We sell wooden construction kits through toy and hobby shops, and customers keep asking for one that moves. We need a wooden tyrannosaur kit that walks when its owner claps.

1. One clap makes it roar and walk; two claps turn it right, and three turn it left.
2. It walks at 30 mm/s or more on a smooth table or hard floor. Switched off, it stands by itself wherever its stride stopped.
3. The customer builds it without glue, soldering or any tool but a small screwdriver. Everything electrical arrives built and tested.
4. Built, it is at most 350 mm long, 135 mm wide and 250 mm high, and at most 400 g with batteries.
5. It packs into our carton, 300 by 235 mm inside. The carton's depth is open.
6. It takes a child's hand: 30 N fore or aft on a foot, 20 N down on the head, 30 N down on the back, 10 N down on the end of the tail and 10 N outward on an arm. A leg held while it walks must not harm the drive.
7. The arms can be posed by hand and stay put.
8. It runs for an hour of walking on one set of ordinary household batteries. The compartment follows IEC 62115: it opens only with a tool, and its fastener stays with the cover.
9. We expect to sell 40,000 a year, for indoor use.
10. Factory cost, packed, is to be 14 euros or less.
11. We have routers, laser cutters, presses with steel-rule dies for card and foam, printing, and benches for packing and light electrical assembly. Our regular suppliers do injection moulding, die casting, stamping, springs, turning, cold heading, rubber, extrusion, thermoforming and circuit boards, and we buy catalogue parts freely.

**Design reasoning**

**What the feet ask of the drive**

At the 400 g limit the animal weighs 3.9 N. The worst walking case is all of that dragged on one sole with a friction of 1. With the hip about 104 mm above the floor, that is 0.41 N·m at the hip.

Two motors, one to a leg, would steer easily, but they double the motor, the gears and half the electronics. The cost aim settles it: one motor, one shaft, and two cranks half a turn apart.

The obvious linkage hangs each leg on its crank pin. With a 5 mm throw, one foot would then stand 10 mm higher than the other each time the pins are one above the other, and the animal would rock sideways. So both legs swing on a fixed hip axle, and the pins work in slots. The crank shaft lies 28 mm behind the hip, which gives asin(5/28), or 10 degrees each way. The feet stay down and shuffle.

A shuffle goes nowhere without a one-way grip. Bare soles slip as much forward as back, so each foot gets a rubber-tyred roller with a ratchet. It rolls forward and locks backward. Ten teeth on a 10 mm tyre lose up to 3.1 mm a step. The other end of the foot is a plain heel, 74 to 78 mm behind the roller.

For turning, the motor rocks the cranks over the half turn that keeps one foot behind. That foot pushes while the other drags its heel. The controller must know where the cranks are, so a magnet in the clutch passes a reed switch once a turn.

**Gears between two frames**

Two inner plywood frames, 26 mm apart, carry the drive, the sound unit, the axle, the neck and the tail. A size 130 motor with its shaft is about 36 mm long, so it can't lie across. It lies along the body and drives a crown gear. The train is 10 to 36 teeth and then three times 10 to 40, or 230:1, and 18,000 rpm becomes 78.

The motor's 0.8 mN·m, at 60% efficiency, gives 0.11 N·m at the cranks. The need is greatest when a pin is nearest the hip, at 23 mm: 0.41 × 5/23 = 0.089 N·m. A worm would save wheels, but at perhaps 30% efficiency it would leave 0.055 N·m, which is too little.

A held leg needs a way out. The output gear sits on six 45-degree ridges under a 15 N spring, 18 N on the crests. At 6.3 mm radius and a friction of 0.25 it slips between 0.16 and 0.19 N·m. A resettable fuse is there for a jammed motor. Walking takes 0.5 A and the roar 0.16 more, so a 0.5 A fuse could cut out in mid walk. Mine holds 0.75 A and trips at 1.5, just under the 1.6 or so of a stopped motor. That is close, and at 1.1 V a cell it draws only 1.6 × 3.3/4.5 = 1.2 A, so the controller must also stop the motor when the reed switch falls silent. A jam must be tried with worn cells too.

The clutch doesn't cover everything. At either end of the swing the crank arm lies in line with the force, and the leg is locked. Then 30 N on the foot puts 30 × 104/27.5 = 113 N on the crank pin. The 3 mm shaft bends over up to 11 mm with about 500 MPa, so it is headed from boron steel wire, hardened and tempered. The nylon pin sees up to 46 MPa at its root, about where moist nylon yields, and the corner there is sharp. It needs a fillet, and a thicker pin or a stronger grade.

**Wood that holds without glue**

The body is 85 pieces of 3 mm plywood. Solid wood would split along the grain at narrow slots. Sheet varies from 2.8 to 3.2 mm, so a plain slot would be loose or impossible. Mine are 2.92 wide, with a 0.15 mm bump on each flank. The bumps leave 2.62 for thin sheet and crush for thick, but a 3.2 mm sheet must also press 0.28 mm into the flanks. Our steel-rule dies are for card and foam, so the sheets are laser cut, nested within 295 by 230 mm, and the customer presses the pieces out.

The hip axle is flat plywood too. An ear in each torso plate carries it close to the leg. Where it steps down to 10 mm, 3.7 mm from the middle of the leg, the locked case gives 30 × 3.7/15 + 113 × 3.7/50 = 16 MPa. A flat axle is no journal, so an acetal bush slides over it. The bush is 6.6 mm long against 6 mm of leg, and so keeps the washer from pinching the leg.

C-shaped keys hold legs and arms on. Each arm's eye is 14.0 mm on a bar that measures 14.3 across its corners, so the corners bed in and the arm stays where it is put. The tail's two hinges lean, and its own weight centres it.

**Power, sound and leads**

Three AAA cells weigh 35 g; AA cells would weigh about twice that. They lie side by side in a box on the back, over the gear case, and with the motor and tail they balance the head. The box holds the slide switch, which cuts everything. The sound unit, with speaker, microphone and board, sits in the chest between the frames. One six-pole plug joins the two units, with two cores from the battery box and four from the gear case. A tie inside each case takes any pull.

At 40,000 a year moulds pay for themselves. Cases are ABS with 1 degree of draft on their main walls. Small gears, bushes and slot liners are acetal. The output gear, cranks and rollers are nylon, which runs well on acetal. Battery contacts are stamped stainless spring strip, nickel plated, and the tyres are cut from rubber tube. Motor, switches, pins, screws, speaker and connector are bought.

**Who builds what**

The factory lays pins, gears, shaft, motor and battery box into the left half of the gear case, closes it with five screws and presses on the cranks. It also builds the sound unit and pins each roller in its cradle. The cradle's lugs simply push into the toes.

The customer builds feet and legs, head and tail, and closes the frames round the two units. Torso plates, ribs and neck follow, then arms and legs with their keys. The cells and the cover come last. For service, the cover opens with one screw, and the keys pull off by hand.

**Check**

- Claps, roar and turning: to be tested. The controller's program is separate work.
- Speed: to be tested. Without slip, two sweeps of 35 mm a turn give 91 mm/s. I expect about 70, but at the worst spread of sheet and tyre grip perhaps only 24 mm a turn. With a motor for 11,000 rpm that is 19 mm/s, which would miss the 30. So the size 130 motor is wound for 18,000 rpm at the same torque: 24 × 18,000/230/60 = 31 mm/s. The 24 is a guess and the margin only 4%, so the motor must be timed in a kit at the worst of the spread. It draws about 1.6 times the current of the slower one, and the fuse is chosen for that. The 31 also needs the full 4.5 V. With the cells down to 1.1 V each it sinks to about 31 × 3.3/4.5 = 23 mm/s, which would miss the 30. That takes 32 mm a turn, so the ratchet must be finer and the hips tighter, and the kit must be timed on worn cells too.
- Standing unpowered: to be tested. I estimate the centre of mass 16 mm behind the line between the rollers at the end of a stride, and 10 with the hips' play.
- Building without glue, with only a screwdriver: nothing else is called for, and both electrical units come wired and tested from the factory, but how hard the thickest sheet is to push together by hand is to be tested. If it won't go, its slots must be cut wider.
- Size: met, at about 320 by 120 by 223 mm with the feet side by side, against 350 by 135 by 250.
- Mass: 315 g by estimate, about 360 in dense plywood; to be weighed.
- Carton: the sheets fit its 300 by 235. The drive unit is 67 mm over its crank pins, so the carton must be deeper than that.
- Hand loads: to be tested at every place. Ten newtons down on the tail's end gives 10 × 43/21 = 20 MPa in the tip's neck.
- Held leg: to be tested. The clutch slips in mid swing, but near the ends of the swing the crank gains leverage and can load its pin harder before the clutch lets go. That load is still to be worked out.
- Arms: the grip is to be tested over the scatter of sheet.
- An hour's walking: to be tested. I expect 0.5 A or so, which AAA cells should bear for little more than the hour, but only by sinking below 1.1 V each, too low for 30 mm/s even at 32 mm a turn. Unless the steps grow beyond that, it also needs AA cells and a larger box. The slower motor's 0.3 A would give over two hours on AAA cells, but it would miss the speed.
- IEC 62115: a captive screw is built in; the compartment is to be tested.
- Cost: missed as it stands, since the laser time below could use it all up. The rest isn't costed; one motor, plywood joints without hardware and one plug serve it.

Some weak spots stay open. The tail tip's neck is thin: 8 N sideways against its stop gives 35 MPa, about where I expect it to break, so the tail's wings must move apart for a taller neck. Only friction holds the hip washer, and if it backs on to its key, side play grows from 0.6 to 1.2 mm and the leg can lie askew, so the washer needs a firmer grip. Laser cutting may take half an hour a kit, or 20,000 machine hours a year. That one weighs most: at 28 euros an hour it would swallow the whole 14. The sheets need lasers several times as powerful, and a timed cut must show what is left for everything else.

The model that follows does nothing to shorten the cutting, and I'm holding back its release for the timed cut and these changes.

design.py (build123d, millimetres) builds the pieces and their assembly, and ends with product, the parts list, where each made piece names the folder of its shop programs. Its other words: bodies: what moves as one, the first standing still; joins: how the copies of a body hold; joints: a tree, each at 0 in the pose drawn; stops: copies that meet at the end of a range; loops: pins that close a linkage; couples: gears, screws, belts and cables; followers: pushed along until they touch; rolls: how it runs on the floor; cables: drawn only; order: each copy with the way it comes from, and how far; show: about six seconds of the product at work; along: threaded on before the wire is fixed; in_place: wound, tied or threaded where it sits; limbs: a latch, tab or flap that bends as part of its piece; yearly: how many are made in a year; spec: the ratings, loads, sizes and flows of such a product; turn: leaves its place by turning; drives: what moves each axis; balances: it walks, flies, swims or balances. Part 1 of 3:

FILE: design.py
from math import acos, asin, copysign, cos, degrees, pi, radians, sin, sqrt, tan

from build123d import *


# Clap-controlled walking tyrannosaur: 85 plywood pieces round a drive unit and a sound unit.
# The legs swing on a fixed hip axle, worked by two opposed cranks; a one-way roller in each foot turns the shuffle into travel.

# ---------------------------------------------------------------- Plywood and its joints
PLY = 3
PLY_SCATTER = 0.2  # every stack takes sheet from 2.8 to 3.2
GRIP = 0.08  # slots and mortises are this much under size
EASE = 0.7  # radius at the mouth of a slot
NIB, NIB_R = 0.15, 2  # a bump on each flank crushes, and takes up the scatter of sheet and cut
PLAY = 0.25  # beside a plate that moves
UP, DOWN, FORE, AFT = 90, -90, 0, 180
STANDING, HANGING = (Align.CENTER, Align.CENTER, Align.MIN), (Align.CENTER, Align.CENTER, Align.MAX)

# ---------------------------------------------------------------- Stance
HIP_Z = 103.5
PITCH = 30  # the body's axis u rises forward; v stands square to it; both start at the hip
# The rollers lie between the claws, so that its weight stays behind the line from one to the other when the torso nods and the legs lie askew.
ROLLER_AT, TYRE_D = (28, 5), 10
# It leans forward on its rollers. That puts its weight ahead of the line from one roller to the other heel, so each step tips it on to the leading foot.
LEAN = 2
STANCE = Pos(ROLLER_AT[0], 0, ROLLER_AT[1]) * Rot(0, LEAN, 0) * Pos(-ROLLER_AT[0], 0, -ROLLER_AT[1])
HIP = STANCE * Pos(0, 0, HIP_Z)
BODY = HIP * Rot(0, -PITCH, 0)
SIDES = (-1, 1)  # right, left

# ---------------------------------------------------------------- Layers, from the middle outward
FRAME_IN = 13
FRAME_Y = FRAME_IN + PLY / 2
HIP_PLATE_Y = FRAME_Y + PLY
TORSO_Y = 27
TORSO_OUT = TORSO_Y + PLY / 2
SPACER_Y = TORSO_Y + PLY
BUSH_Y = TORSO_OUT + PLY
BUSH_L = 2 * (PLY + PLY_SCATTER) + 0.2  # keeps spacer and washer apart: the leg has 0.6 of side play, and 0.2 in the thickest sheet
LEG_Y = BUSH_Y + BUSH_L / 2  # between the two plates of a leg
LEG_IN_LEAST = BUSH_Y - 2 * PLY_SCATTER  # the spacer's face in the thinnest sheet
HIP_WASHER_Y = BUSH_Y + BUSH_L + PLY / 2
KEY_GAP = 3 * PLY_SCATTER  # under each key lie three plies, which may all be thick
HIP_KEY_Y = HIP_WASHER_Y + PLY + KEY_GAP
ARM_Y = SPACER_Y + PLY
ARM_KEY_Y = ARM_Y + PLY + KEY_GAP

# ---------------------------------------------------------------- Torso (u, v)
TORSO = [(-57.5, 18), (-54.5, 32), (-46, 45), (-33.5, 54.5), (-16, 58.5), (3, 58.5), (17, 60), (30, 62), (41, 60.5), (50, 54.5), (59, 41), (65, 25),
         (63, 11), (55, 0.5), (44, -7), (25, -12.5), (13, -19.5), (3, -27), (-10, -30), (-25, -26), (-40, -17), (-53, -2.5)]
WINDOW_AT, WINDOW_D = (-13, 12), 51
AXLE_EAR = [(-8, -24), (4.5, -24), (4.5, 11.5), (-8, 11.5)]  # stands up in the window behind the thigh, and steadies the hip axle (x, z)
FRAME_REAR = -85
FRAME_BELLY = [(FRAME_REAR, -5), (-83, -8.5), (-76, -10.5), (-65, -13), (-55, -15.5), (-44, -20.5), (-28, -25.5), (-10, -27), (0, -24), (10, -17.5), (21, -12),
               (40, -6.5), (53, 2.5), (62, 13), (65.5, 24), (64.5, 34), (63, 44)]
FRAME_BACK = [(63, 47), (62, 50), (58, 51), (46, 52), (32, 50), (18, 47), (11, 44.5), (8, 40)]
FRAME_WINDOW_AT, FRAME_WINDOW = (-54, 13), (30, 25)  # behind the hip plate; takes weight from behind the hip
FRAME_FIN = [(-63, 44.5), (-70, 41.5), (-78, 39), (FRAME_REAR, 38.5)]
HIP_PLATE_REAR = [(-77.5, 26), (-79, 18), (-79, 10), (-76.5, 4.5), (-73, 2.5)]
HIP_PLATE_FRONT = [(-73, -3), (-60, -3), (-40, -3.5), (-22, -6.5), (-9, -11), (2, -10.5), (9.5, 0), (8, 11.5), (-3.5, 24), (-17, 29.5)]
CLIP_U, CLIP_LAP, CLIP_END = -4, 49, 42  # it ends above the sweep of the thigh
BACK_RIB_U, BACK_RIB_LAP = 14.5, 50
WITHERS_RIB_U, WITHERS_RIB_LAP, WITHERS_FRAME_LAP = 31.5, 52, 44
BELLY_RIB_U, BELLY_RIB_LAP, BELLY_FRAME_LAP = 26.5, 1, -6
CHEST_RIB_U, CHEST_RIB_LAP = 42, 1
KEEL_V, KEEL_TENON = 0, 10
TIE_AT, TIE_STEPS = (-13, -20), (22, 17, 12)  # widths between the frames, through them and through the sides

# ---------------------------------------------------------------- Hips and legs (x, z)
AXLE_STEPS, AXLE_NECK, AXLE_HEAD = (18, 15, 10), 6, 5
BUSH_D, BUSH_WALL, HIP_HOLE = 12.6, 1.2, 12.9
THIGH_INNER = [(-14, 68), (-25, 75), (-36, 83), (-44, 91.5), (-48, 104), (-44.5, 115), (-33, 126.5), (-18, 133), (-5, 127), (6.5, 115.5), (16, 97), (20, 76),
               (17.5, 62.5), (9.5, 55), (1, 49.5), (-6.5, 41), (-9.5, 33.5), (-6, 27), (2, 24), (8.5, 22), (11, 18), (11, 10)]
THIGH_OUTER = [(-14, 68), (-20.5, 76.5), (-31.5, 85.5), (-40, 94), (-43, 104), (-38.5, 114), (-29, 122), (-17, 126.5), (-5.5, 122.5), (5, 112.5), (13.5, 95.5), (16, 76),
               (13.5, 63), (7.5, 56.5), (0.5, 51.5), (-7, 43.5), (-11, 35), (-7.5, 27), (0, 23.5), (8, 21.5), (10.5, 18), (10.5, 10)]
SHANK = [(-21, 12), (-21.5, 24.5), (-25, 32), (-28, 40), (-27.5, 45), (-21, 51.5), (-15, 57)]
CALF = [(-15, 57), (-15.5, 62.5), (-14, 68)]
THIGH_RIB_AT, THIGH_RIB_SLOPE, THIGH_RIB_L = (-31, 115.5), 52, 68
THIGH_TENONS, THIGH_TENON = (28, 52), 9

# ---------------------------------------------------------------- Feet (a along the deck, b across it, c square to it)
DECK_Z, DECK_SLOPE = 14, 7
DECK = Pos(0, 0, DECK_Z) * Rot(0, DECK_SLOPE, 0)
DECK_ON_LEG = Pos(0, DECK_Z) * Rot(0, 0, -DECK_SLOPE)
ANKLE_A, ANKLE_TENON = -5, 26
FOOT_BARS, FOOT_BAR_C, FOOT_BAR_W = (-12.5, 2), -4.5, 5
MID_TOE_B, SIDE_TOE_B, TOE_SPLAY = 7.5, 19, 9  # the side toes fan out about the root of their claws
CLAW_A, CAP_A, ROLLER_NOTCH_A = 21, 12, 17
# The heel reaches down to the floor of the leaning stance, 2.7 deeper than the line of the toes
HEEL = [(x, ROLLER_AT[1] + (x - ROLLER_AT[0]) * tan(radians(LEAN)) - TYRE_D / 2 / cos(radians(LEAN))) for x in (-46, -50)]
MID_SOLE = [(23.5, 18), (26.5, 16), (29.5, 10.5), (33, 7), (34, 4.5), (32, 3), (28, 2.5), (23, 1.5), (14, 2), (0, 4), (-14, 5.5), (-26, 6), (-33, 3.5), (-39, 0), HEEL[0]]
SPUR = [HEEL[1], (-52, 0), (-50.5, 5), (-47.5, 10), (-43.5, 15)]
SIDE_SOLE = [(32.5, 5), (31, 3), (25, 2.5), (16, 2), (4, 3.5), (-8, 3), (-18, 3), (-23, 5), (-25.5, 10)]
OUTER_CLAW = [(23, 16.5), (26, 14.5), (29, 9)]
INNER_CLAW = [(23.5, 20.5), (26, 19.5), (29, 13), (31.5, 8.5)]
MID_HUMPS, SIDE_HUMP, HUMP_C = ((-28, -8.5), (-5.5, CAP_A)), (-11, 10), 8.5

# ---------------------------------------------------------------- One-way wheel units (from the roller's axis)
CRADLE_W, CHEEK_T = 2 * MID_TOE_B - PLY - PLY_SCATTER, 1.4
CRADLE_REAR, CRADLE_NOSE, CRADLE_DEPTH, CRADLE_BACK = -15.5, 3, 2.8, 2.2
CRADLE_LUG_X, CRADLE_LUG_L = -10, 8
TYRE_BORE, TYRE_W = 6, 4
TYRE_RIBS, TYRE_RIB_D = 8, 0.8  # they bite into the rubber
ROLLER_L, ROLLER_HUB = CRADLE_W - 2 * CHEEK_T - 0.4, 4.4
RATCHET_TEETH, RATCHET_TIP, RATCHET_ROOT, RATCHET_PHASE = 10, 4, 3.3, 110
ROLLER_GATE = Vector(2.3, 0).rotate(Axis.Z, RATCHET_PHASE + 180 / RATCHET_TEETH)  # on the ratchet's end, midway between two notches
PAWL_Z, PAWL_T, PAWL_W, PAWL_TIP = 2.9, 0.8, 1.9, -1.5  # the leaf is moulded 0.1 lower than the deepest notch lets it lie, and presses with 0.4 N on a tooth's crest
PIN_D, PIN_BORE, FOOT_PIN_L = 2, 2.2, 12  # ISO 2338 pins

# ---------------------------------------------------------------- Shoulders (u, v)
SHOULDER_AT, SHOULDER_TILT = (47.5, 25.5), 30
BAR_W, BAR_NECK, BAR_HEAD = 14, 6, 5
ARM = [(35.5, 26), (39.5, 34), (48.5, 37.5), (56, 34.5), (63, 28.5), (70, 24), (74.5, 20), (75, 14), (73.5, 6), (73.5, 0.5), (77, -1.5), (82, -2), (87, -1),
       (91, -4), (92, -9), (90, -12), (88, -10.5), (87.5, -7.5), (85, -6.5), (81, -8), (74, -8.5), (67.5, -7.5), (64.5, -3), (62.5, 5), (61, 10.5), (57, 12),
       (50, 12.5), (42, 14.5), (37, 19.5)]
ARM_GRIP = 0.3  # the bar's corners bed into the arm's eye
ARM_SWING = (-39, 132)  # from the chest rib to the withers rib

# ---------------------------------------------------------------- Neck (n along the shelf, from the first rib)
NECK_AT, NECK_RISE = (65, 39.5), 6
NECK = BODY * Pos(NECK_AT[0], 0, NECK_AT[1]) * Rot(0, -NECK_RISE, 0)
NECK_ON_SIDE = Pos(*NECK_AT) * Rot(0, 0, NECK_RISE)
NECK_RIBS = ((0, 10, 19, 14), (12, 13, 24, 10))  # place, lap, crown, length of the prongs
PRONG_Y, PRONG_W = 9, 6
NECK_LOCK_N, NECK_LOCK_LAP = -19, 9
SHELF_FRAME_LAP, SHELF_SPINE_LAP = -12, 5
SPINE = [(40.5, 53), (46, 54), (53, 53.5), (60, 54.5), (70, 59), (77, 63.5), (87, 66.5), (98, 68.5), (106, 69.5), (114, 68), (121, 63), (125, 54), (124, 42),
         (119, 32), (110, 28.5), (99, 31), (90, 30.5)]
THROAT_AT, THROAT_RISE = (63.5, 17), 18
THROAT = BODY * Pos(THROAT_AT[0], 0, THROAT_AT[1]) * Rot(0, -THROAT_RISE, 0)
THROAT_ON_SIDE = Pos(*THROAT_AT) * Rot(0, 0, THROAT_RISE)
THROAT_TENON_AT, THROAT_TENON = 11, 12

# ---------------------------------------------------------------- Head (u, v)
SNOUT_PITCH = 6.75
SNOUT_Y = 2 * SNOUT_PITCH
CHEEK_Y = SNOUT_Y + PLY
BROW_Y = CHEEK_Y + PLY
JAW_Y = SNOUT_Y - PLY
SKULL_RIB_U, SKULL_RIB_LAP, SKULL_TENON_V, SKULL_TENON = 104.5, 57, 48, 7
JAW_BAR_AT, JAW_BAR_STEPS = (111, 36), (13, 10, 7)
EYE_KEY_U, EYE_KEY_LAP = 133.5, 41
NOSE_KEY_U, NOSE_KEY_LAP = 152, 36
JAW_RIB_AT, JAW_RIB_RISE, JAW_RIB_LAP = (98.5, 13.5), 18, 10
CHIN_AT, CHIN_PITCH, JAW_TEETH_RISE = (122.5, -8), 6.5, 25
EYE_AT, EYE_SIZE, EYE_TILT = (130, 52.5), (6.5, 4), -42
NOSTRIL_AT, NOSTRIL_SIZE = (158.5, 30), (2.5, 4.5)
SKULL = [(97, 42.5), (95.5, 48), (97, 54.5), (103, 60.5), (111.5, 63.5), (118, 64.5), (122, 64), (126, 64.5), (131, 64), (136.5, 60.5), (141, 53.5), (145.5, 46),
         (149.5, 40.5), (148.5, 34.5), (143.5, 30.5), (138, 31), (133, 33), (128.5, 31.5), (124.5, 28), (120, 24), (113, 21.5), (105, 23), (98.5, 28), (96, 35.5), (97, 42.5)]
BROW = [(101.5, 42), (99.5, 46), (100, 52), (105, 57.5), (113, 60), (119, 60.5), (122.5, 60), (127, 60.5), (132.5, 59.5), (137, 55.5), (141, 49.5), (144.5, 44), (148.5, 41),
        (149.5, 36.5), (146.5, 32.5), (142, 32), (137.5, 34.5), (132, 36), (126.5, 34), (122.5, 29), (117, 25.5), (110, 25.5), (104, 29), (101, 35.5), (101.5, 42)]
UPPER_TEETH = [(137.5, 25.5), (142, 22), (146.5, 18), (152, 15), (157.5, 12.5), (162.5, 12.5)]
OUTER_SNOUT = [(128, 35), (134, 31), (139, 27.5), (144, 23.5), (150, 19), (156, 16.5), (161, 15.5), (164.5, 16.5), (166.5, 21), (167, 28), (164.5, 36.5), (159, 42),
               (152, 43.5), (144, 45), (136, 46.5), (128, 46)]
INNER_SNOUT = [(128, 35), (134, 32), (141, 27.5), (150, 21), (158, 17.5), (164, 15.5), (167.5, 17.5), (169.5, 25), (168, 34), (163, 41.5), (156, 45.5), (149.5, 48), (144, 51),
               (139, 55.5), (135, 60), (131, 61), (128, 58)]
FRONT_TOOTH = (164.5, 12)
LOWER_TEETH = [(121, 12.5), (124, 6.5), (127, 0.5)]
JAW = [(129, -9.5), (127, -6), (124.5, -2), (121.5, 4), (118.5, 9.5), (116.5, 16), (117.5, 23), (121, 32), (119.5, 40), (112, 43), (101, 42), (94.5, 37),
       (93, 29), (94.5, 20.5), (98.5, 13.5), (103.5, 9), (108.5, 3), (113, -4.5), (117, -10.5), (121.5, -13), (126, -12.5), (129, -9.5)]
TOOTH_L, TOOTH_ROOT, TOOTH_TIP = 5, 2.2, 1.1

# ---------------------------------------------------------------- Tail (t from the root pivot along u; s and w along the tail and square to it)
TAIL_U, TAIL_V, TAIL_RISE = -91.5, 11.5, 15
ROOT = BODY * Pos(TAIL_U, 0, 0)
TAIL = ROOT * Pos(0, 0, TAIL_V) * Rot(0, TAIL_RISE, 0)
TAIL_ON_SIDE = Pos(0, TAIL_V) * Rot(0, 0, -TAIL_RISE)
ROOT_UPPER_V, ROOT_LOWER_V, ROOT_LAP = 28, -1.5, -73
ROOT_OVERHANG, WING_OVERHANG = 6.5, 7.5  # plate beyond each pivot, whose edge stops the swing
CREST_U, CREST_TENON = -78, 12
WING_W, WING_LAP = 5, -22
TIP_S, FIN_END = -44, -50
TIP = TAIL * Pos(TIP_S, 0, 0)
BARB_S, BARB_W, BARB_L = -22, 3.5, 18
PEG_W, PEG_HOLE = 6, 7.1
TAIL_SWING = 25

# ---------------------------------------------------------------- Gear train (X = u, Y = v, Z toward the right side)
DRIVE = BODY * Rot(90, 0, 0)
CRANK_R, CRANK_REACH = 5, 28  # the crank shaft lies level behind the hip
HIP_SWING = degrees(asin(CRANK_R / CRANK_REACH))
MODULE, PRESSURE_ANGLE, SHIFT, BACKLASH = 0.5, 20, 0.3, 0.12
PINION_Z, WHEEL_Z, CROWN_Z = 10, 40, 36  # 3.6 x 4 x 4 x 4 = 230 to 1
PINION_TIP, PINION_ROOT, WHEEL_TIP, WHEEL_ROOT = 3.1, 1.95, 10.35, 9.2
CENTRES = MODULE * (PINION_Z + WHEEL_Z) / 2 - 0.1  # under load the play on the pins opens it by 0.2
IDLER_ANGLE = -75
OUTPUT_AT = Vector(-CRANK_REACH, 0).rotate(Axis.Z, -PITCH)
CROWN_AT = OUTPUT_AT - Vector(CENTRES, 0)
IDLER_AT = CROWN_AT + Vector(CENTRES, 0).rotate(Axis.Z, IDLER_ANGLE)
CROWN_FACE, CROWN_DISC, CROWN_TOOTH, CROWN_RIM = -3.25, 1.35, 1.05, (8.8, 10)
THRUST, WHEEL_W, PINION_W, END_PLAY, CROWN_PLAY = 0.3, 2, 4.5, 0.2, 0.05
SECOND_Z, THIRD_Z, OUTPUT_Z = -0.2, 3.6, 6.2  # inner faces of the wheels
OUTPUT_W, OUTPUT_ROOM, SPRING_SEAT = 3.8, 0.4, 3  # the room lies round its teeth, all the way up as the clutch lifts it
CLUTCH_D, CLUTCH_W, CLUTCH_SLEEVE, CLUTCH_L = 14.8, 1.8, 5.4, 5.2
DOGS, DOG_RING, DOG_W, DOG_H, DOG_RAMP = 6, (5.4, 7.2), 2.2, 0.8, 45
SPRING_WIRE, SPRING_D, SPRING_COILS, SPRING_FREE, SPRING_FITTED = 0.8, 7.6, 3, 10, 6.7
COLLAR_W, COLLAR_L = 1.2, SPRING_SEAT + SPRING_FITTED - CLUTCH_L
# The magnet's pole passes over the inner end of a reed that lies along a radius: 3 mT in the glass closes it as the legs pass each other; a quarter turn on, 0.4 lets it open.
MAGNET_D, MAGNET_T, MAGNET_AT, INDEX_ANGLE = 3, 1, 4.5, -30
MAGNET_SPOT = Vector(MAGNET_AT, 0).rotate(Axis.Z, INDEX_ANGLE)
REED_D, REED_L, REED_LEAD, REED_Z, REED_R = 1.8, 10, 2.5, 3.5, 11
REED_ON_CASE = Pos(OUTPUT_AT) * Rot(0, 0, INDEX_ANGLE - PITCH) * Pos(REED_R, 0)
SHAFT_D, SHAFT_L, SHAFT_CHAMFER, SHAFT_FLAT, GEAR_PIN_L = 3, 53, 0.3, 0.5, 24
JOURNAL_D, BEARING_PLAY = 5, 0.2  # on the right the collar is the journal, as the flat runs on beneath it
PRESS = 0.06  # of steel in plastic
CRANK_PIN_D, CRANK_PIN_L, CRANK_WEB, CRANK_HUB = 5, 6.3, 3, 7.6
LINER_L, LINER_W, LINER_FLANGE = 2 * CRANK_R + 1, CRANK_PIN_D + 0.3, 1.2
LINER_REACH = 3.5  # inward from the leg, into the torso's window: the crank pin stays in its slot when the leg lies askew, out against its key
MOTOR_U, MOTOR_D, MOTOR_FLATS, MOTOR_L, MOTOR_NOSE, MOTOR_TAIL = -52.5, 20, 15, 25, 6, 10  # size 130
MOTOR = DRIVE * Pos(MOTOR_U, OUTPUT_AT.Y) * Rot(0, 90, 0)
MOTOR_PINION_AT, MOTOR_PINION_W = 4, 5
MOTOR_TAG_Y, MOTOR_TAG_Z = 4.5, -22.5

# ---------------------------------------------------------------- Mouldings
WALL, DRAFT, INSIDE_R, LEAD_IN = 1.6, 1, 0.5, 0.4
GATE_RELIEF, GATE_POCKET = 0.5, 1.4  # sinks the stub of a gate beneath a face that runs
SCREW_D, PILOT_D, CLEAR_D, HEAD_BORE, SCREW_FLOOR, SCREW_L = 2.2, 1.6, 2.4, 4.8, 1.5, 9.5
PILOT_L = SCREW_L - SCREW_FLOOR + 0.6
CASE_U, CASE_V, CASE_R = (-54, -11), (-11, 35), 4
MOTOR_BAY_U, MOTOR_BAY_H = MOTOR_U - MOTOR_L - WALL - 0.2, 23.4
MOTOR_EAR, EAR_D = (MOTOR_BAY_U - 2, OUTPUT_AT.Y - 8.4), 7.2
CASE_SCREWS = [*[(u, v) for u in (CASE_U[0] + CASE_R, CASE_U[1] - CASE_R) for v in (CASE_V[0] + CASE_R, CASE_V[1] - CASE_R)], MOTOR_EAR]
DOWEL_D, DOWEL_L, DOWEL_PLAY = 4.4, 3, 0.15  # the left half's screw bosses reach into the right half's, and line the two up
WIRE_CLIPS, OUTLET_V = [(-44, 25), (-29, 25)], OUTPUT_AT.Y
SPIGOT_D, NOSE_D, SPIGOT_Z = 19, 18, FRAME_IN + 2 * PLY  # in the frame and in the hip plate
CRUSH_RIBS, CRUSH, CRUSH_R = 4, 0.3, 0.6
BEARING_D, BEARING_Z, BEARING_ROOT = 7.6, SPIGOT_Z + 2, 6
CRANK_Y, CRANK_FACE = BEARING_Z + PLAY, LEG_IN_LEAST - LINER_REACH - PLAY
HOOK_U, HOOK_SPAN, HOOK_W, HOOK_T, HOOK_TOE = sum(CASE_U) / 2, 20, 14, 2.2, 2.5
BOX_U, BOX_L, BOX_W, BOX_R = -26.5, 68, 42, 3.5
BOX = BODY * Pos(BOX_U, 0, CASE_V[1])
BOX_WALL, TRAY_TOP, BOX_TOP, COVER_TOP, TONGUE = 2.4, 4, 19, 33, 1.5
HOOK_X, HOOK_FOOT, HOOK_WINDOW = HOOK_U - BOX_U, -WALL - 0.1, (HOOK_TOE + 0.5, HOOK_W + 0.8)
HOOK_WINDOWS = [(HOOK_X + side * ((HOOK_SPAN + HOOK_WINDOW[0]) / 2 - 0.1), 0) for side in SIDES]
BAY_X, BAY_FLOOR, BAY_L, PARTITION, DIVIDER = 2, 6, 47.8, 1.8, 2.2
CELL_D, CELL_L, CELL_PITCH = 10.3, 44.3, 13  # IEC R03 (AAA)
CELL_Z = BAY_FLOOR + WALL + CELL_D / 2
PARTITION_TOP = BOX_TOP + TONGUE
COVER_SCREW, COVER_BOSS_TOP = (-28.8, 12.5), PARTITION_TOP + 0.2
# The cover's screw is captive (IEC 62115): once wound through the cover's M2 thread, its neck turns freely there and it can't drop out
CAPTIVE_D, CAPTIVE_L, CAPTIVE_THREAD, CAPTIVE_NECK = 2, 8, 3, 1.4
INSERT_D, INSERT_L = 3, 4
INSERT_TOP = COVER_BOSS_TOP + SCREW_FLOOR - CAPTIVE_L - 0.5 + INSERT_L
TRAY_SCREWS = [COVER_SCREW, (29.8, -12)]
SWITCH_WIRE_HOLE, CELL_WIRE_HOLES = (-28.1, -2.4), [(-27, -CELL_PITCH), (29.7, CELL_PITCH)]
TONGUE_X = BOX_L / 2 - BOX_WALL / 2 - 0.1
# The cover's front end hooks over two lugs, which are bevelled beneath so that it swings open on them
LUG_Y, LUG_Z, LUG_W, LUG_T, LUG_REACH, LUG_BEVEL, COVER_TILT = 10, BOX_TOP + 1.2, 5, 1.1, 1, 0.5, 10
FUSE_AT, FUSE_D, FUSE_T, FUSE_PITCH, FUSE_LEAD = (-11.7, -10.5), 10.4, 3, 5.1, 9.3
LEAD_Y, LEAD_Z, CORE_D, CORE_PITCH, STRAP_X, STRAP_W, STRAP_T = -1, 4.5, 0.9, 1, 29.8, 2.5, 1
SUPPLY_CORES, DRIVE_CORES = 2, 4
DOME = [(-35, 25.3), (-23, 28), (-7, 30.2), (6, 31), (19, 30.6), (28, 29), (35, 26.5)]  # height of the cover's crown along it
EAVES, CROWN_BLEND = 24.3, 1.5
SCOOP, SCOOP_FLOOR, SCOOP_LEAN = [(-27, 23), (-22, 19.5), (-8, 15.5), (8, 12.5), (18, 12.5), (24, 15), (27, 19), (28, 23)], 25, 37
HOLLOW, HOLLOW_DRAFT = [(-18, 19.5), (-8, 14.5), (6, 11), (15, 10.5), (20, 12), (22, 15.5)], 8  # an almond at the foot of each scoop's wall
VENTS_X, VENT_PITCH = 6, 5
SWITCH_X, SWITCH_SIZE, SWITCH_TRAVEL, SWITCH_PITCH, KNOB = -28.1, (6.7, 12.7, 6.4), 2.2, 4.7, (3, 3.9, 7)
SLIDER_SIZE, SLIDER_GRIP, SLIDER_TOP, SLIDER_RIB, RECESS = (5.3, 6.3), 4, 1.2, 0.8, 0.7
CONTACT_T, CONTACT_R, CONTACT_W, CONTACT_BACK, CONTACT_BRIDGE, SOLDER_EYE = 0.15, 0.6, 6, 5, 3.5, 1.2
LEAF_ROOT, LEAF_L, LEAF_LEAN, LEAF_TIP, LEAF_TURN = 1.6, 7, 14, 2, 40
PLUS_STOP, MINUS_STOP = 2.5, 1.5  # keep a cell from crushing its contacts, or touching the wrong way round
SOUND_AT, SOUND_SIZE, SOUND_R, GRILLE_D = (24.5, 18.5), (31, 39), 4.5, 22
SOUND = DRIVE * Pos(*SOUND_AT)
SOUND_POSTS = [(x * (SOUND_SIZE[0] / 2 - SOUND_R), y * (SOUND_SIZE[1] / 2 - SOUND_R)) for x, y in ((-1, 1), (1, -1), (1, 1), (-1, -1))]
SOUND_SCREWS = SOUND_POSTS[:2]
SPEAKER_D, SPEAKER_PADS = 27, [(-1.8, -15), (1.8, -15)]
BOARD_SIZE, BOARD_T, BOARD_R = (27.4, 35.4), 1.6, 3
BOARD_HOLES = [(-x, y) for x, y in SOUND_SCREWS]
BOARD = SOUND * Pos(0, 0, BOARD_T / 2) * Rot(0, 180, 0)
SOCKET_SIZE, PLUG_PITCH, PLUG_DEPTH = (13.9, 7.6, 4.8), 2, 4.5  # JST PH, 6 poles
PLUG_SIZE, PLUG_KEY = (12.6, 8, 3.4), 4


# ================================================================ Sketch helpers
def contour(*runs):
    """A closed outline. A run of three points or more is a smooth curve, and straight lines join the runs."""
    with BuildSketch() as outline:
        with BuildLine():
            if len(runs) == 1 and runs[0][0] != runs[0][-1]:
                Spline(*runs[0], periodic=True)
            else:
                for run, following in zip(runs, runs[1:] + runs[:1]):
                    if len(run) > 2:
                        Spline(*run)
                    elif len(run) == 2:
                        Line(*run)
                    if run[-1] != following[0]:
                        Line(run[-1], following[0])
        make_face()
    return outline.sketch


def flipped(half):
    """The same run on the other side of the middle line, in the order that continues round the outline."""
    return [(-x, y) for x, y in reversed(half) if x]


def across(half):
    """A run from the middle line outward, continued to the other side."""
    return flipped(half) + half


def on(frame, *points):
    """Points of a slanted frame, in the sketch that holds it."""
    return [tuple((frame * Pos(*point)).position)[:2] for point in points]


def nib(frame, along, flank):
    """Draws a low bump on a flank that lies beside the frame's X axis."""
    half, crest = sqrt(2 * NIB_R * NIB - NIB ** 2), flank - copysign(NIB, flank)
    arc = Edge.make_three_point_arc((along - half, flank), (along, crest), (along + half, flank))
    add(frame * Face(Wire([arc, Edge.make_line(arc @ 1, arc @ 0)])))


def mortise(at, length, heading=FORE):
    """Cuts a closed, tight hole for a tenon."""
    with Locations(at):
        Rectangle(length - GRIP, PLY - GRIP, rotation=heading, mode=Mode.SUBTRACT)
    for side in SIDES:
        nib(Pos(*at) * Rot(0, 0, heading), 0, side * (PLY - GRIP) / 2)


def tenon(at, width, length):
    """Draws a tenon with eased corners."""
    with Locations(at):
        RectangleRounded(width, length, EASE)


def slot(sketch, root, heading, width=PLY, ease=EASE, nibs=SIDES):
    """Cuts a tight lap slot from its root out through the nearest edge, and eases its mouth."""
    frame, half = Pos(*root) * Rot(0, 0, heading), (width - GRIP) / 2
    strip = frame * Pos(50, 0) * Face.make_rect(100, 2 * half)
    add((sketch.sketch_local & strip).faces().sort_by_distance((*root, 0))[0], mode=Mode.SUBTRACT)
    corners = [(frame * Pos(0, side * half)).position for side in SIDES]
    flank = lambda corner: max((e for e in sketch.edges() if e.distance_to(corner) < 1e-4), key=lambda e: abs((e % 0.5).dot(frame.x_axis.direction)))
    fillet([flank(corner).vertices().sort_by_distance(corner)[-1] for corner in corners], ease)
    depth = min(flank(corner).length for corner in corners)
    for side in nibs:
        nib(frame, depth / 2, side * half)


def slots(sketch, places, lap, heading, width=PLY):
    """Cuts a slot at each place on both sides of the middle line."""
    for x in sorted({side * place for place in places for side in SIDES}):
        slot(sketch, (x, lap), heading, width)


def stepped_bar(widths, reaches):
    """Draws a cross member that narrows in steps toward both ends."""
    for width, reach in zip(widths, reaches):
        RectangleRounded(2 * reach, width, EASE)


def keyed_ends(width, neck, key_y, head):
    """Draws a bar with a neck for a key and a rounded head at each end."""
    shoulder = key_y + PLY / 2 - GRIP / 2
    Rectangle(2 * key_y - PLY + GRIP, width)
    Rectangle(2 * shoulder, neck)
    with PolarLocations(shoulder, 2):
        add(Face(Wire([Edge.make_ellipse(head, width / 2, start_angle=-90, end_angle=90), Edge.make_line((0, width / 2), (0, -width / 2))])))


def teeth(tips, heading):
    """Draws a row of blunt teeth that point one way."""
    for tip in tips:
        frame = Pos(*tip) * Rot(0, 0, heading)
        add(contour(on(frame, (-TOOTH_L, -TOOTH_ROOT)), on(frame, (-TOOTH_TIP, -TOOTH_TIP), (0, 0), (-TOOTH_TIP, TOOTH_TIP)), on(frame, (-TOOTH_L, TOOTH_ROOT))))


# ================================================================ Torso
def make_torso_side():
    with BuildPart() as part:
        with BuildSketch() as sketch:
            add(contour(TORSO))
            with Locations(WINDOW_AT):
                Circle(WINDOW_D / 2, mode=Mode.SUBTRACT)
            Polygon(*on(Rot(0, 0, -PITCH), *AXLE_EAR), align=None)
            fillet(sketch.face().inner_wires()[0].vertices(), 1.5)
            mortise((0, 0), AXLE_STEPS[1], UP - PITCH)
            for root in ((CLIP_U, CLIP_LAP), (BACK_RIB_U, BACK_RIB_LAP), (WITHERS_RIB_U, WITHERS_RIB_LAP)):
                slot(sketch, root, UP)
            for root in ((BELLY_RIB_U, BELLY_RIB_LAP), (CHEST_RIB_U, CHEST_RIB_LAP)):
                slot(sketch, root, DOWN)
            mortise(SHOULDER_AT, BAR_W, SHOULDER_TILT)
            mortise(TIE_AT, TIE_STEPS[2])
        extrude(amount=PLY / 2, both=True)
    return part.part


def make_frame():
    """One of the two inner plates that carry both units, the hip axle, the neck and the tail."""
    with BuildPart() as part:
        with BuildSketch() as sketch:
            add(contour(FRAME_BELLY, FRAME_BACK, [(BOX_U + BOX_L / 2 + 0.5, CASE_V[1]), (BOX_U - BOX_L / 2 - 0.5, CASE_V[1])], FRAME_FIN))
            with Locations(OUTPUT_AT):
                Circle((SPIGOT_D - GRIP) / 2, mode=Mode.SUBTRACT)
            with Locations(SOUND_AT):
                Circle((GRILLE_D - GRIP) / 2, mode=Mode.SUBTRACT)
            with Locations(FRAME_WINDOW_AT):
                RectangleRounded(*FRAME_WINDOW, 4, mode=Mode.SUBTRACT)
            mortise((0, 0), AXLE_STEPS[1], UP - PITCH)
            mortise(SHOULDER_AT, BAR_W, SHOULDER_TILT)
            mortise(TIE_AT, TIE_STEPS[1])
            for v in (ROOT_UPPER_V, ROOT_LOWER_V):
                slot(sketch, (ROOT_LAP, v), AFT)
            slot(sketch, (WITHERS_RIB_U, WITHERS_FRAME_LAP), UP)
            slot(sketch, (BELLY_RIB_U, BELLY_FRAME_LAP), DOWN)
            slot(sketch, (CHEST_RIB_U, CHEST_RIB_LAP), DOWN)
            slot(sketch, *on(NECK_ON_SIDE, (SHELF_FRAME_LAP, 0)), NECK_RISE)
            slot(sketch, *on(NECK_ON_SIDE, (NECK_LOCK_N, NECK_LOCK_LAP)), NECK_RISE + UP)
        extrude(amount=PLY / 2, both=True)
    return part.part


def make_hip_plate():
    """Doubles the frame round the hip axle and the gear case's bearing; the tail's root plates lock it in."""
    with BuildPart() as part:
        with BuildSketch():
            add(contour(HIP_PLATE_REAR, HIP_PLATE_FRONT, [(ROOT_LAP, ROOT_UPPER_V + PLY / 2), (ROOT_LAP, HIP_PLATE_REAR[0][1])]))
            with Locations(OUTPUT_AT):
                Circle((NOSE_D + PLAY) / 2, mode=Mode.SUBTRACT)
            mortise((0, 0), AXLE_STEPS[1], UP - PITCH)
        extrude(amount=PLY / 2, both=True)
    return part.part


def make_rib_clip():
    """A short rib on the edge of a torso side; its inner leg steadies the battery box."""
    inner = BOX_W / 2 + 0.1 - TORSO_Y
    with BuildPart() as part:
        with BuildSketch() as sketch:
            add(contour([(inner, CLIP_END)], [(inner, 59), (-4, 63.5), (0, 65), (4, 62.5), (6, 56), (5.5, 47), (4.5, CLIP_END)]))
            slot(sketch, (0, CLIP_LAP), DOWN)
        extrude(amount=PLY / 2, both=True)
    return part.part


def make_back_rib():
    with BuildPart() as part:
        with BuildSketch() as sketch:
            arch = across([(0, 75), (12, 73.5), (23, 69), (30.5, 61.5), (33.5, 52), (33.5, 41), (32, 34)])
            add(contour(arch, across([(0, 64.5), (12, 62), (19, 54), (21, 40)])[::-1]))
            slots(sketch, [TORSO_Y], BACK_RIB_LAP, DOWN)
        extrude(amount=PLY / 2, both=True)
    return part.part


def make_withers_rib():
    with BuildPart() as part:
        with BuildSketch() as sketch:
            arch = across([(0, 71.5), (13, 70.5), (24, 67.5), (31, 61.5), (33.5, 53), (33.5, 45), (32, 39.5)])
            add(contour(arch, arch[:1]))
            slots(sketch, [TORSO_Y], WITHERS_RIB_LAP, DOWN)
            slots(sketch, [FRAME_Y], WITHERS_FRAME_LAP, DOWN)
            with Locations((0, arch[0][1])):
                RectangleRounded(16, 5, 2, mode=Mode.SUBTRACT)  # clears the plug
        extrude(amount=PLY / 2, both=True)
    return part.part


def make_belly_rib():
    horn = [(22, 14), (19.5, -1.5)]
    with BuildPart() as part:
        with BuildSketch() as sketch:
            add(contour(across([(0, -22), (12, -21), (23, -17), (31, -9), (33.5, 2), (33.5, 10), (32, 15)]), horn, flipped(horn)))
            slots(sketch, [TORSO_Y], BELLY_RIB_LAP, UP)
            slots(sketch, [FRAME_Y], BELLY_FRAME_LAP, UP)
        extrude(amount=PLY / 2, both=True)
    return part.part


def make_chest_rib():
    with BuildPart() as part:
        with BuildSketch() as sketch:
            bow = across([(0, -17.5), (12, -16.5), (23, -13), (31, -6), (33.5, 3), (32.5, 10)])
            add(contour(bow, bow[:1]))
            slots(sketch, [FRAME_Y, TORSO_Y], CHEST_RIB_LAP, UP)
            mortise((0, KEEL_V), KEEL_TENON, UP)
        extrude(amount=PLY / 2, both=True)
    return part.part


def make_keel():
    back = CHEST_RIB_U + PLY / 2
    with BuildPart() as part:
        with BuildSketch():
            breast = [(back, -8), (47.5, -4.5), (52, 3), (55.5, 12), (53.5, 16.5), (back, 15)]
            add(contour(breast, breast[:1]))
            tenon((back - PLY / 4, KEEL_V), 1.5 * PLY, KEEL_TENON)
        extrude(amount=PLY / 2, both=True)
    return part.part


def make_belly_tie():
    with BuildPart() as part:
        with BuildSketch():
            stepped_bar(TIE_STEPS, (FRAME_IN, TORSO_OUT - PLY, TORSO_OUT))
        extrude(amount=PLY / 2, both=True)
    return part.part


# ================================================================ Hips and legs
def make_hip_axle():
    with BuildPart() as part:
        with BuildSketch():
            stepped_bar(AXLE_STEPS[:2], (FRAME_IN, LEG_IN_LEAST))
            keyed_ends(AXLE_STEPS[2], AXLE_NECK, HIP_KEY_Y, AXLE_HEAD)
        extrude(amount=PLY / 2, both=True)
    return part.part


def make_hip_spacer():
    with BuildPart() as part:
        with BuildSketch():
            Ellipse(8, 12)
            mortise((0, 0), AXLE_STEPS[1], UP)
        extrude(amount=PLY / 2, both=True)
    return part.part


def make_washer():
    with BuildPart() as part:
        with BuildSketch():
            Ellipse(8, 11)
            mortise((0, 0), AXLE_STEPS[2], UP)
        extrude(amount=PLY / 2, both=True)
    return part.part


def make_hip_key():
    with BuildPart() as part:
        with BuildSketch() as sketch:
            Ellipse(6, 8.5)
            slot(sketch, (PLY / 2, 0), AFT, AXLE_NECK, ease=1)
        extrude(amount=PLY / 2, both=True)
    return part.part


def leg_plate(thigh):
    """Draws thigh, shank and instep, with the tenon that goes through the foot's deck."""
    add(contour(thigh, SHANK, CALF))
    with Locations(DECK_ON_LEG):
        with Locations((0, PLY / 2)):
            Rectangle(80, 20, align=(Align.CENTER, Align.MAX), mode=Mode.SUBTRACT)
        tenon((ANKLE_A, -3), ANKLE_TENON, 12)
        for a in FOOT_BARS:
            mortise((a, FOOT_BAR_C), FOOT_BAR_W)
    with Locations((0, HIP_Z)):
        Circle(HIP_HOLE / 2, mode=Mode.SUBTRACT)
    with Locations(Pos(*THIGH_RIB_AT) * Rot(0, 0, -THIGH_RIB_SLOPE)):
        for along in THIGH_TENONS:
            mortise((along, 0), THIGH_TENON)


def make_inner_leg():
    with BuildPart() as part:
        with BuildSketch():
            leg_plate(THIGH_INNER)
            with Locations((-CRANK_REACH, HIP_Z)):
                SlotCenterToCenter(LINER_L, LINER_W + 2 * WALL - GRIP, mode=Mode.SUBTRACT)  # takes the slot liner
        extrude(amount=PLY / 2, both=True)
    return part.part


def make_outer_leg():
    with BuildPart() as part:
        with BuildSketch():
            leg_plate(THIGH_OUTER)
        extrude(amount=PLY / 2, both=True)
    return part.part


def make_thigh_rib():
    """Pins the two plates of a leg together."""
    with BuildPart() as part:
        with BuildSketch():
            ridge = [(0, 0), (2.5, 2), (4.5, 10), (5.5, 28), (5, 48), (3.5, 62), (2, 66.5), (0, THIGH_RIB_L)]
            add(contour(ridge, ridge[:1]))
            for along in THIGH_TENONS:
                tenon((1.1 - PLY, along), 2 * PLY + 2, THIGH_TENON)
        extrude(amount=PLY / 2, both=True)
    return part.part


# ================================================================ Feet
def splayed(side):
    """The line of a side toe on the deck: Y runs forward from the root of its claw."""
    return Pos(side * SIDE_TOE_B, CLAW_A) * Rot(0, 0, -side * TOE_SPLAY)


def claw_slots(sketch):
    for side in SIDES:
        slot(sketch, (side * SIDE_TOE_B, CLAW_A), UP - side * TOE_SPLAY)


def make_deck():
    heel, toe = across([(0, -38.5), (7, -39.5), (12.5, -40.5), (15.5, -38.5)]), [(25, 11), (25.2, 18), (24.5, 22.5), (22.5, 24.5)]
    with BuildPart() as part:
        with BuildSketch() as sketch:
            add(contour(heel, toe, flipped(toe)))
            claw_slots(sketch)
            for width, start in ((2 * MID_TOE_B + PLY, CLAW_A), (2 * MID_TOE_B - PLY, ROLLER_NOTCH_A)):
                with Locations((0, start)):
                    Rectangle(width, 10, align=(Align.CENTER, Align.MIN), mode=Mode.SUBTRACT)
            with Locations((0, ANKLE_A)):
                Rectangle(2 * PLY - GRIP, ANKLE_TENON - GRIP, mode=Mode.SUBTRACT)  # for both plates of the leg, which the foot bars pin
            for side in SIDES:
                for start, end in MID_HUMPS:
                    mortise((side * MID_TOE_B, (start + end) / 2), end - start, UP)
                with Locations(splayed(side)):
                    mortise((0, sum(SIDE_HUMP) / 2 - CLAW_A), SIDE_HUMP[1] - SIDE_HUMP[0], UP)
        extrude(amount=PLY / 2, both=True)
    return part.part


def make_toe_cap():
    """Wedged between the humps and the claws, it locks all four toes."""
    ear = [(19.5, CAP_A), (20.5, 8.5), (22.5, 7.5), (24, 10), (24.5, 18), (24, 23.5), (22.5, 25.5)]
    front = across([(0, 24.5), (4, 25.5), (7.5, 26.5), (10.5, 25.5), (13.5, 24.5), (17, 25.5), (19.5, 26), (22.5, 25.5)])
    with BuildPart() as part:
        with BuildSketch() as sketch:
            add(contour(ear, front[::-1], flipped(ear)))
            claw_slots(sketch)
            slots(sketch, [MID_TOE_B], CLAW_A, UP)
        extrude(amount=PLY / 2, both=True)
    return part.part


def toe(outline, heel_a, humps, claw_c=1.5 * PLY):
    """Draws a toe under the deck, with its claw in front and its humps coming up through it."""
    claw_root, claw_back, heel = on(DECK_ON_LEG, (CLAW_A, -PLY / 2), (CLAW_A, claw_c), (heel_a, -PLY / 2))
    runs = [list(run) for run in outline]
    runs[0].insert(0, claw_back)
    runs[-1].append(heel)
    add(contour([claw_root], *runs))
    for start, end in humps:
        add(contour(on(DECK_ON_LEG, (start, -PLY)), on(DECK_ON_LEG, (start, PLY)),
                    on(DECK_ON_LEG, (start, PLY), (start + 1.5, HUMP_C - 2), (start + 6, HUMP_C), (end - 6, HUMP_C - 0.5), (end - 1.5, HUMP_C - 2.5), (end, PLY)),
                    on(DECK_ON_LEG, (end, -PLY))))


def make_middle_toe():
    with BuildPart() as part:
        with BuildSketch():
            toe([MID_SOLE, SPUR], -40, MID_HUMPS)
            with Locations(DECK_ON_LEG):
                for a in FOOT_BARS:
                    mortise((a, FOOT_BAR_C), FOOT_BAR_W)
            mortise((ROLLER_AT[0] + CRADLE_LUG_X, ROLLER_AT[1] + PAWL_Z - PLY / 2), CRADLE_LUG_L)  # for the wheel unit
        extrude(amount=PLY / 2, both=True)
    return part.part


def make_outer_toe():
    with BuildPart() as part:
        with BuildSketch():
            toe([OUTER_CLAW + SIDE_SOLE], -25, [SIDE_HUMP])
        extrude(amount=PLY / 2, both=True)
    return part.part


def make_inner_toe():
    with BuildPart() as part:
        with BuildSketch():
            toe([INNER_CLAW + SIDE_SOLE], -25, [SIDE_HUMP], 2.5 * PLY)
        extrude(amount=PLY / 2, both=True)
    return part.part


def make_foot_bar():
    """Passes through the middle toes and the leg's tenon, under the deck."""
    with BuildPart() as part:
        with BuildSketch():
            stepped_bar([FOOT_BAR_W], [MID_TOE_B + PLY / 2 + 0.5])
        extrude(amount=PLY / 2, both=True)
    return part.part


# ================================================================ Arms
def make_shoulder_bar():
    with BuildPart() as part:
        with BuildSketch():
            keyed_ends(BAR_W, BAR_NECK, ARM_KEY_Y, BAR_HEAD)
        extrude(amount=PLY / 2, both=True)
    return part.part


def make_shoulder_disc():
    with BuildPart() as part:
        with BuildSketch():
            Circle(11)
            mortise((0, 0), BAR_W, SHOULDER_TILT)
        extrude(amount=PLY / 2, both=True)
    return part.part


def make_arm():
    """Its eye is tight on the corners of the shoulder bar, so it stays where it is put."""
    with BuildPart() as part:
        with BuildSketch():
            add(contour(ARM))
            with Locations(SHOULDER_AT):
                Circle((Vector(BAR_W, PLY).length - ARM_GRIP) / 2, mode=Mode.SUBTRACT)
        extrude(amount=PLY / 2, both=True)
    return part.part


def make_arm_key():
    with BuildPart() as part:
        with BuildSketch() as sketch:
            Circle(9.7)
            slot(sketch, (0, PLY / 2), DOWN, BAR_NECK, ease=3)
        extrude(amount=PLY / 2, both=True)
    return part.part


# ================================================================ Neck
def make_spine():
    with BuildPart() as part:
        with BuildSketch() as sketch:
            add(contour(SPINE, on(THROAT_ON_SIDE, (24, 1.5 * PLY), (0, 1.5 * PLY)), [(61, 26), (58, 31), (52, 32.5)], [(51, 38), (40.5, 37)]))
            with Locations(THROAT_ON_SIDE):
                tenon((THROAT_TENON_AT, PLY), THROAT_TENON, 3 * PLY)
            slot(sketch, *on(NECK_ON_SIDE, (SHELF_SPINE_LAP, 0)), NECK_RISE + AFT)
            for n, lap, *_ in (*NECK_RIBS, (NECK_LOCK_N, NECK_LOCK_LAP)):
                slot(sketch, *on(NECK_ON_SIDE, (n, lap)), NECK_RISE + UP)
            slot(sketch, (SKULL_RIB_U, SKULL_RIB_LAP), UP)
            mortise(JAW_BAR_AT, JAW_BAR_STEPS[0])
        extrude(amount=PLY / 2, both=True)
    return part.part


def make_neck_shelf():
    edge = [(22, -22), (22, -13), (20, -6), (16.5, 0), (15.5, 8), (15.5, 20), (14.5, 24.5), (11.5, 26)]
    with BuildPart() as part:
        with BuildSketch() as sketch:
            add(contour(edge, flipped(edge)))
            slots(sketch, [FRAME_Y], SHELF_FRAME_LAP, DOWN)
            slot(sketch, (0, SHELF_SPINE_LAP), UP)
            for n, *_ in NECK_RIBS:
                for side in SIDES:
                    mortise((side * PRONG_Y, n), PRONG_W)
        extrude(amount=PLY / 2, both=True)
    return part.part


def neck_rib(sketch, lap, crown, prong):
    """Draws an arch that straddles the spine, with two prongs that go down through the shelf."""
    arch = across([(0, crown), (6, crown - 1.5), (10.5, crown - 6), (12.5, 8), (12.8, PLY / 2)])
    add(contour(arch, arch[:1]))
    with Locations(*[(side * PRONG_Y, (6 - prong) / 2) for side in SIDES]):
        RectangleRounded(PRONG_W, prong + 6, 2)
    slot(sketch, (0, lap), DOWN)


def make_lower_neck_rib():
    with BuildPart() as part:
        with BuildSketch() as sketch:
            neck_rib(sketch, *NECK_RIBS[0][1:])
        extrude(amount=PLY / 2, both=True)
    return part.part


def make_upper_neck_rib():
    with BuildPart() as part:
        with BuildSketch() as sketch:
            neck_rib(sketch, *NECK_RIBS[1][1:])
        extrude(amount=PLY / 2, both=True)
    return part.part


def make_neck_lock():
    """Dropped over the spine and both frames, it keeps the neck from sliding out."""
    with BuildPart() as part:
        with BuildSketch() as sketch:
            arch = across([(0, 18), (9, 17.5), (16, 15), (20, 9), (20.5, PLY / 2)])
            add(contour(arch, arch[:1]))
            slots(sketch, [0, FRAME_Y], NECK_LOCK_LAP, DOWN)
        extrude(amount=PLY / 2, both=True)
    return part.part


def throat_strip(width, start, end):
    with Locations((0, (start + end) / 2)):
        RectangleRounded(width, end - start, 2)
    mortise((0, THROAT_TENON_AT), THROAT_TENON, UP)


def make_throat():
    with BuildPart() as part:
        with BuildSketch():
            throat_strip(13, -2, 35)
        extrude(amount=PLY / 2, both=True)
    return part.part


def make_throat_liner():
    with BuildPart() as part:
        with BuildSketch():
            throat_strip(10, 0, 23)
        extrude(amount=PLY / 2, both=True)
    return part.part

# ================================================================ Head
def skull_plate(sketch, outline):
    add(contour(outline))
    with Locations(EYE_AT):
        Ellipse(*EYE_SIZE, rotation=EYE_TILT, mode=Mode.SUBTRACT)
    slot(sketch, (EYE_KEY_U, EYE_KEY_LAP), DOWN)


def make_cheek():
    with BuildPart() as part:
        with BuildSketch() as sketch:
            skull_plate(sketch, SKULL)
            mortise((SKULL_RIB_U, SKULL_TENON_V), SKULL_TENON, UP)
            mortise(JAW_BAR_AT, JAW_BAR_STEPS[2])
        extrude(amount=PLY / 2, both=True)
    return part.part


def make_brow():
    with BuildPart() as part:
        with BuildSketch() as sketch:
            skull_plate(sketch, BROW)
        extrude(amount=PLY / 2, both=True)
    return part.part


def snout_plate(sketch, outline, tips):
    add(contour(outline, outline[:1]))
    slot(sketch, (EYE_KEY_U, EYE_KEY_LAP), DOWN)
    slot(sketch, (NOSE_KEY_U, NOSE_KEY_LAP), UP)
    teeth(tips, DOWN - 10)


def make_outer_snout():
    with BuildPart() as part:
        with BuildSketch() as sketch:
            snout_plate(sketch, OUTER_SNOUT, UPPER_TEETH)
            with Locations(NOSTRIL_AT):
                Ellipse(*NOSTRIL_SIZE, mode=Mode.SUBTRACT)
        extrude(amount=PLY / 2, both=True)
    return part.part


def make_inner_snout():
    with BuildPart() as part:
        with BuildSketch() as sketch:
            snout_plate(sketch, INNER_SNOUT, [FRONT_TOOTH])
        extrude(amount=PLY / 2, both=True)
    return part.part


def make_skull_rib():
    half = CHEEK_Y - PLY / 2
    with BuildPart() as part:
        with BuildSketch() as sketch:
            add(contour(across([(0, 70.5), (7, 69.5), (12.5, 66), (half, 60)]), [(half, 43.5), (-half, 43.5)]))
            tenon((0, SKULL_TENON_V), 2 * (half + PLY), SKULL_TENON)
            slot(sketch, (0, SKULL_RIB_LAP), DOWN)
        extrude(amount=PLY / 2, both=True)
    return part.part


def make_eye_key():
    """A comb that takes the five snout plates, the cheeks and the brows."""
    with BuildPart() as part:
        with BuildSketch() as sketch:
            comb = across([(0, 62), (7, 61.5), (12.5, 58.5), (17, 51), (21, 47), (24, 45.5), (25, 41), (24, 36.5), (22, 34.5)])
            add(contour(comb, comb[:1]))
            slots(sketch, [0, SNOUT_PITCH], EYE_KEY_LAP, UP)
            slots(sketch, [CHEEK_Y], EYE_KEY_LAP, UP, 3 * PLY)
        extrude(amount=PLY / 2, both=True)
    return part.part


def make_nose_key():
    with BuildPart() as part:
        with BuildSketch() as sketch:
            comb = across([(0, 48), (8, 47), (14, 44), (17.5, 39.5), (18.8, 33), (18.3, 28)])
            add(contour(comb, comb[:1]))
            slots(sketch, [0, SNOUT_PITCH, SNOUT_Y], NOSE_KEY_LAP, DOWN)
        extrude(amount=PLY / 2, both=True)
    return part.part


def make_jaw_bar():
    with BuildPart() as part:
        with BuildSketch():
            stepped_bar(JAW_BAR_STEPS, (JAW_Y - PLY / 2, CHEEK_Y - PLY / 2, CHEEK_Y + PLY / 2))
        extrude(amount=PLY / 2, both=True)
    return part.part


def make_jaw():
    with BuildPart() as part:
        with BuildSketch() as sketch:
            add(contour(JAW))
            mortise(JAW_BAR_AT, JAW_BAR_STEPS[1])
            slot(sketch, *on(Pos(*JAW_RIB_AT) * Rot(0, 0, JAW_RIB_RISE), (JAW_RIB_LAP, 0)), JAW_RIB_RISE + AFT)
            slot(sketch, CHIN_AT, JAW_TEETH_RISE)
            teeth(LOWER_TEETH, JAW_TEETH_RISE)
        extrude(amount=PLY / 2, both=True)
    return part.part


def make_jaw_rib():
    with BuildPart() as part:
        with BuildSketch() as sketch:
            bow = across([(0, -2.5), (9, -2), (14.5, 1), (16.5, 7), (16.5, 14), (15, 21)])
            add(contour(bow, bow[:1]))
            slots(sketch, [JAW_Y], JAW_RIB_LAP, UP)
        extrude(amount=PLY / 2, both=True)
    return part.part


def make_chin():
    """Joins the tips of the jaw plates and bears the front teeth."""
    with BuildPart() as part:
        with BuildSketch():
            tenon((0, 2.5), 2 * JAW_Y + PLY, 5)
            tenon((0, 0.5), 2 * JAW_Y - PLY, 7)
            teeth([(k * CHIN_PITCH, 8) for k in (-1.5, -0.5, 0.5, 1.5)], UP)
        extrude(amount=PLY / 2, both=True)
    return part.part


# ================================================================ Tail
def stop_gap(overhang):
    """How far behind its pivot a fin begins, so that it meets the plate's edge at full swing."""
    return (overhang + PLY / 2 * sin(radians(TAIL_SWING))) / cos(radians(TAIL_SWING))


def root_plate(sketch, overhang, front):
    half = [(9, -overhang), (22, 15), (22, front)]
    Polygon(*half, *flipped(half), align=None)
    fillet(sketch.vertices(), 2)
    Circle(PEG_HOLE / 2, mode=Mode.SUBTRACT)
    for side in SIDES:  # each takes a frame and its hip plate, with a nib on the frame's side
        slot(sketch, (side * (FRAME_IN + PLY), ROOT_LAP - TAIL_U), UP, 2 * PLY, nibs=[side])


def make_upper_root():
    with BuildPart() as part:
        with BuildSketch() as sketch:
            root_plate(sketch, ROOT_OVERHANG, 34)
            mortise((0, CREST_U - TAIL_U), CREST_TENON, UP)
        extrude(amount=PLY / 2, both=True)
    return part.part


def make_lower_root():
    with BuildPart() as part:
        with BuildSketch() as sketch:
            root_plate(sketch, 10, 28)
        extrude(amount=PLY / 2, both=True)
    return part.part


def make_crest():
    foot = ROOT_UPPER_V + PLY / 2
    with BuildPart() as part:
        with BuildSketch():
            add(contour([(-62, foot)], [(-62, 46), (-70, 43.5), (-84, 40), (-97.5, 37)], [(-97.5, foot)]))
            tenon((CREST_U, foot), CREST_TENON, 2 * PLY)
        extrude(amount=PLY / 2, both=True)
    return part.part


def make_tail_fin():
    """The middle section's upright plate; its two pegs turn in the root plates."""
    low, high, gap = ROOT_LOWER_V + PLY / 2 + PLAY, ROOT_UPPER_V - PLY / 2 - PLAY, stop_gap(ROOT_OVERHANG)
    end, web = FIN_END, TIP_S + PEG_W / 2 + 3
    with BuildPart() as part:
        with BuildSketch() as sketch:
            fin = on(TAIL_ON_SIDE, (end, 17.5), (end, WING_W), (web, WING_W), (web, -WING_W), (end, -WING_W), (end, -15.5), (-15, -21), (-13, -10))
            Polygon((-7.5, 4), (-5, low), (5, low), (5, high), (-gap, high), (-gap, 37.5), *fin, align=None)
            fillet([v for v in sketch.vertices() if any((Vector(v) - Vector(p)).length < 0.01 for p in ((-gap, 37.5), fin[0], fin[5], fin[6]))], 1.5)
            tenon((0, (low + high) / 2), PEG_W, high - low + 2 * PLY)
            for side in SIDES:
                slot(sketch, *on(TAIL_ON_SIDE, (WING_LAP, side * WING_W)), AFT - TAIL_RISE)
        extrude(amount=PLY / 2, both=True)
    return part.part


def make_tail_wing():
    with BuildPart() as part:
        with BuildSketch() as sketch:
            half = [(7, TIP_S - WING_OVERHANG), (9, TIP_S + 1), (11, -2), (8, 4.5)]
            Polygon(*half, *flipped(half), align=None)
            fillet(sketch.vertices(), 2)
            with Locations((0, TIP_S)):
                Circle(PEG_HOLE / 2, mode=Mode.SUBTRACT)
            slot(sketch, (0, WING_LAP), UP)
        extrude(amount=PLY / 2, both=True)
    return part.part


def make_tail_tip():
    gap, neck = stop_gap(WING_OVERHANG), WING_W - PLY / 2 - PLAY
    with BuildPart() as part:
        with BuildSketch():
            spear = [(-gap, 15), (-15, 13.5), (-23, 10), (-32, 7), (-43, 5.5), (-50, 4.5), (-52, 2), (-49.5, -0.5), (-39.5, -4.5), (-27, -9.5), (-15, -13), (-gap, -14)]
            add(contour(spear, spear[:1]))
            tenon((-3, 0), PEG_W + 9, 2 * neck)
            tenon((0, 0), PEG_W, 2 * (neck + PLY))
            for side in SIDES:
                mortise((BARB_S, side * BARB_W), BARB_L)
        extrude(amount=PLY / 2, both=True)
    return part.part


def make_tail_barb():
    """A small flat plate pushed through the tip from the side."""
    with BuildPart() as part:
        with BuildSketch() as sketch:
            half = [(3.5, -BARB_L / 2), (8, BARB_L / 2 - 3), (2.5, BARB_L / 2)]
            Polygon(*half, *flipped(half), align=None)
            fillet(sketch.vertices(), 1)
        extrude(amount=PLY / 2, both=True)
    return part.part


# ================================================================ Moulding helpers
def level(z):
    return Plane.XY.offset(z)
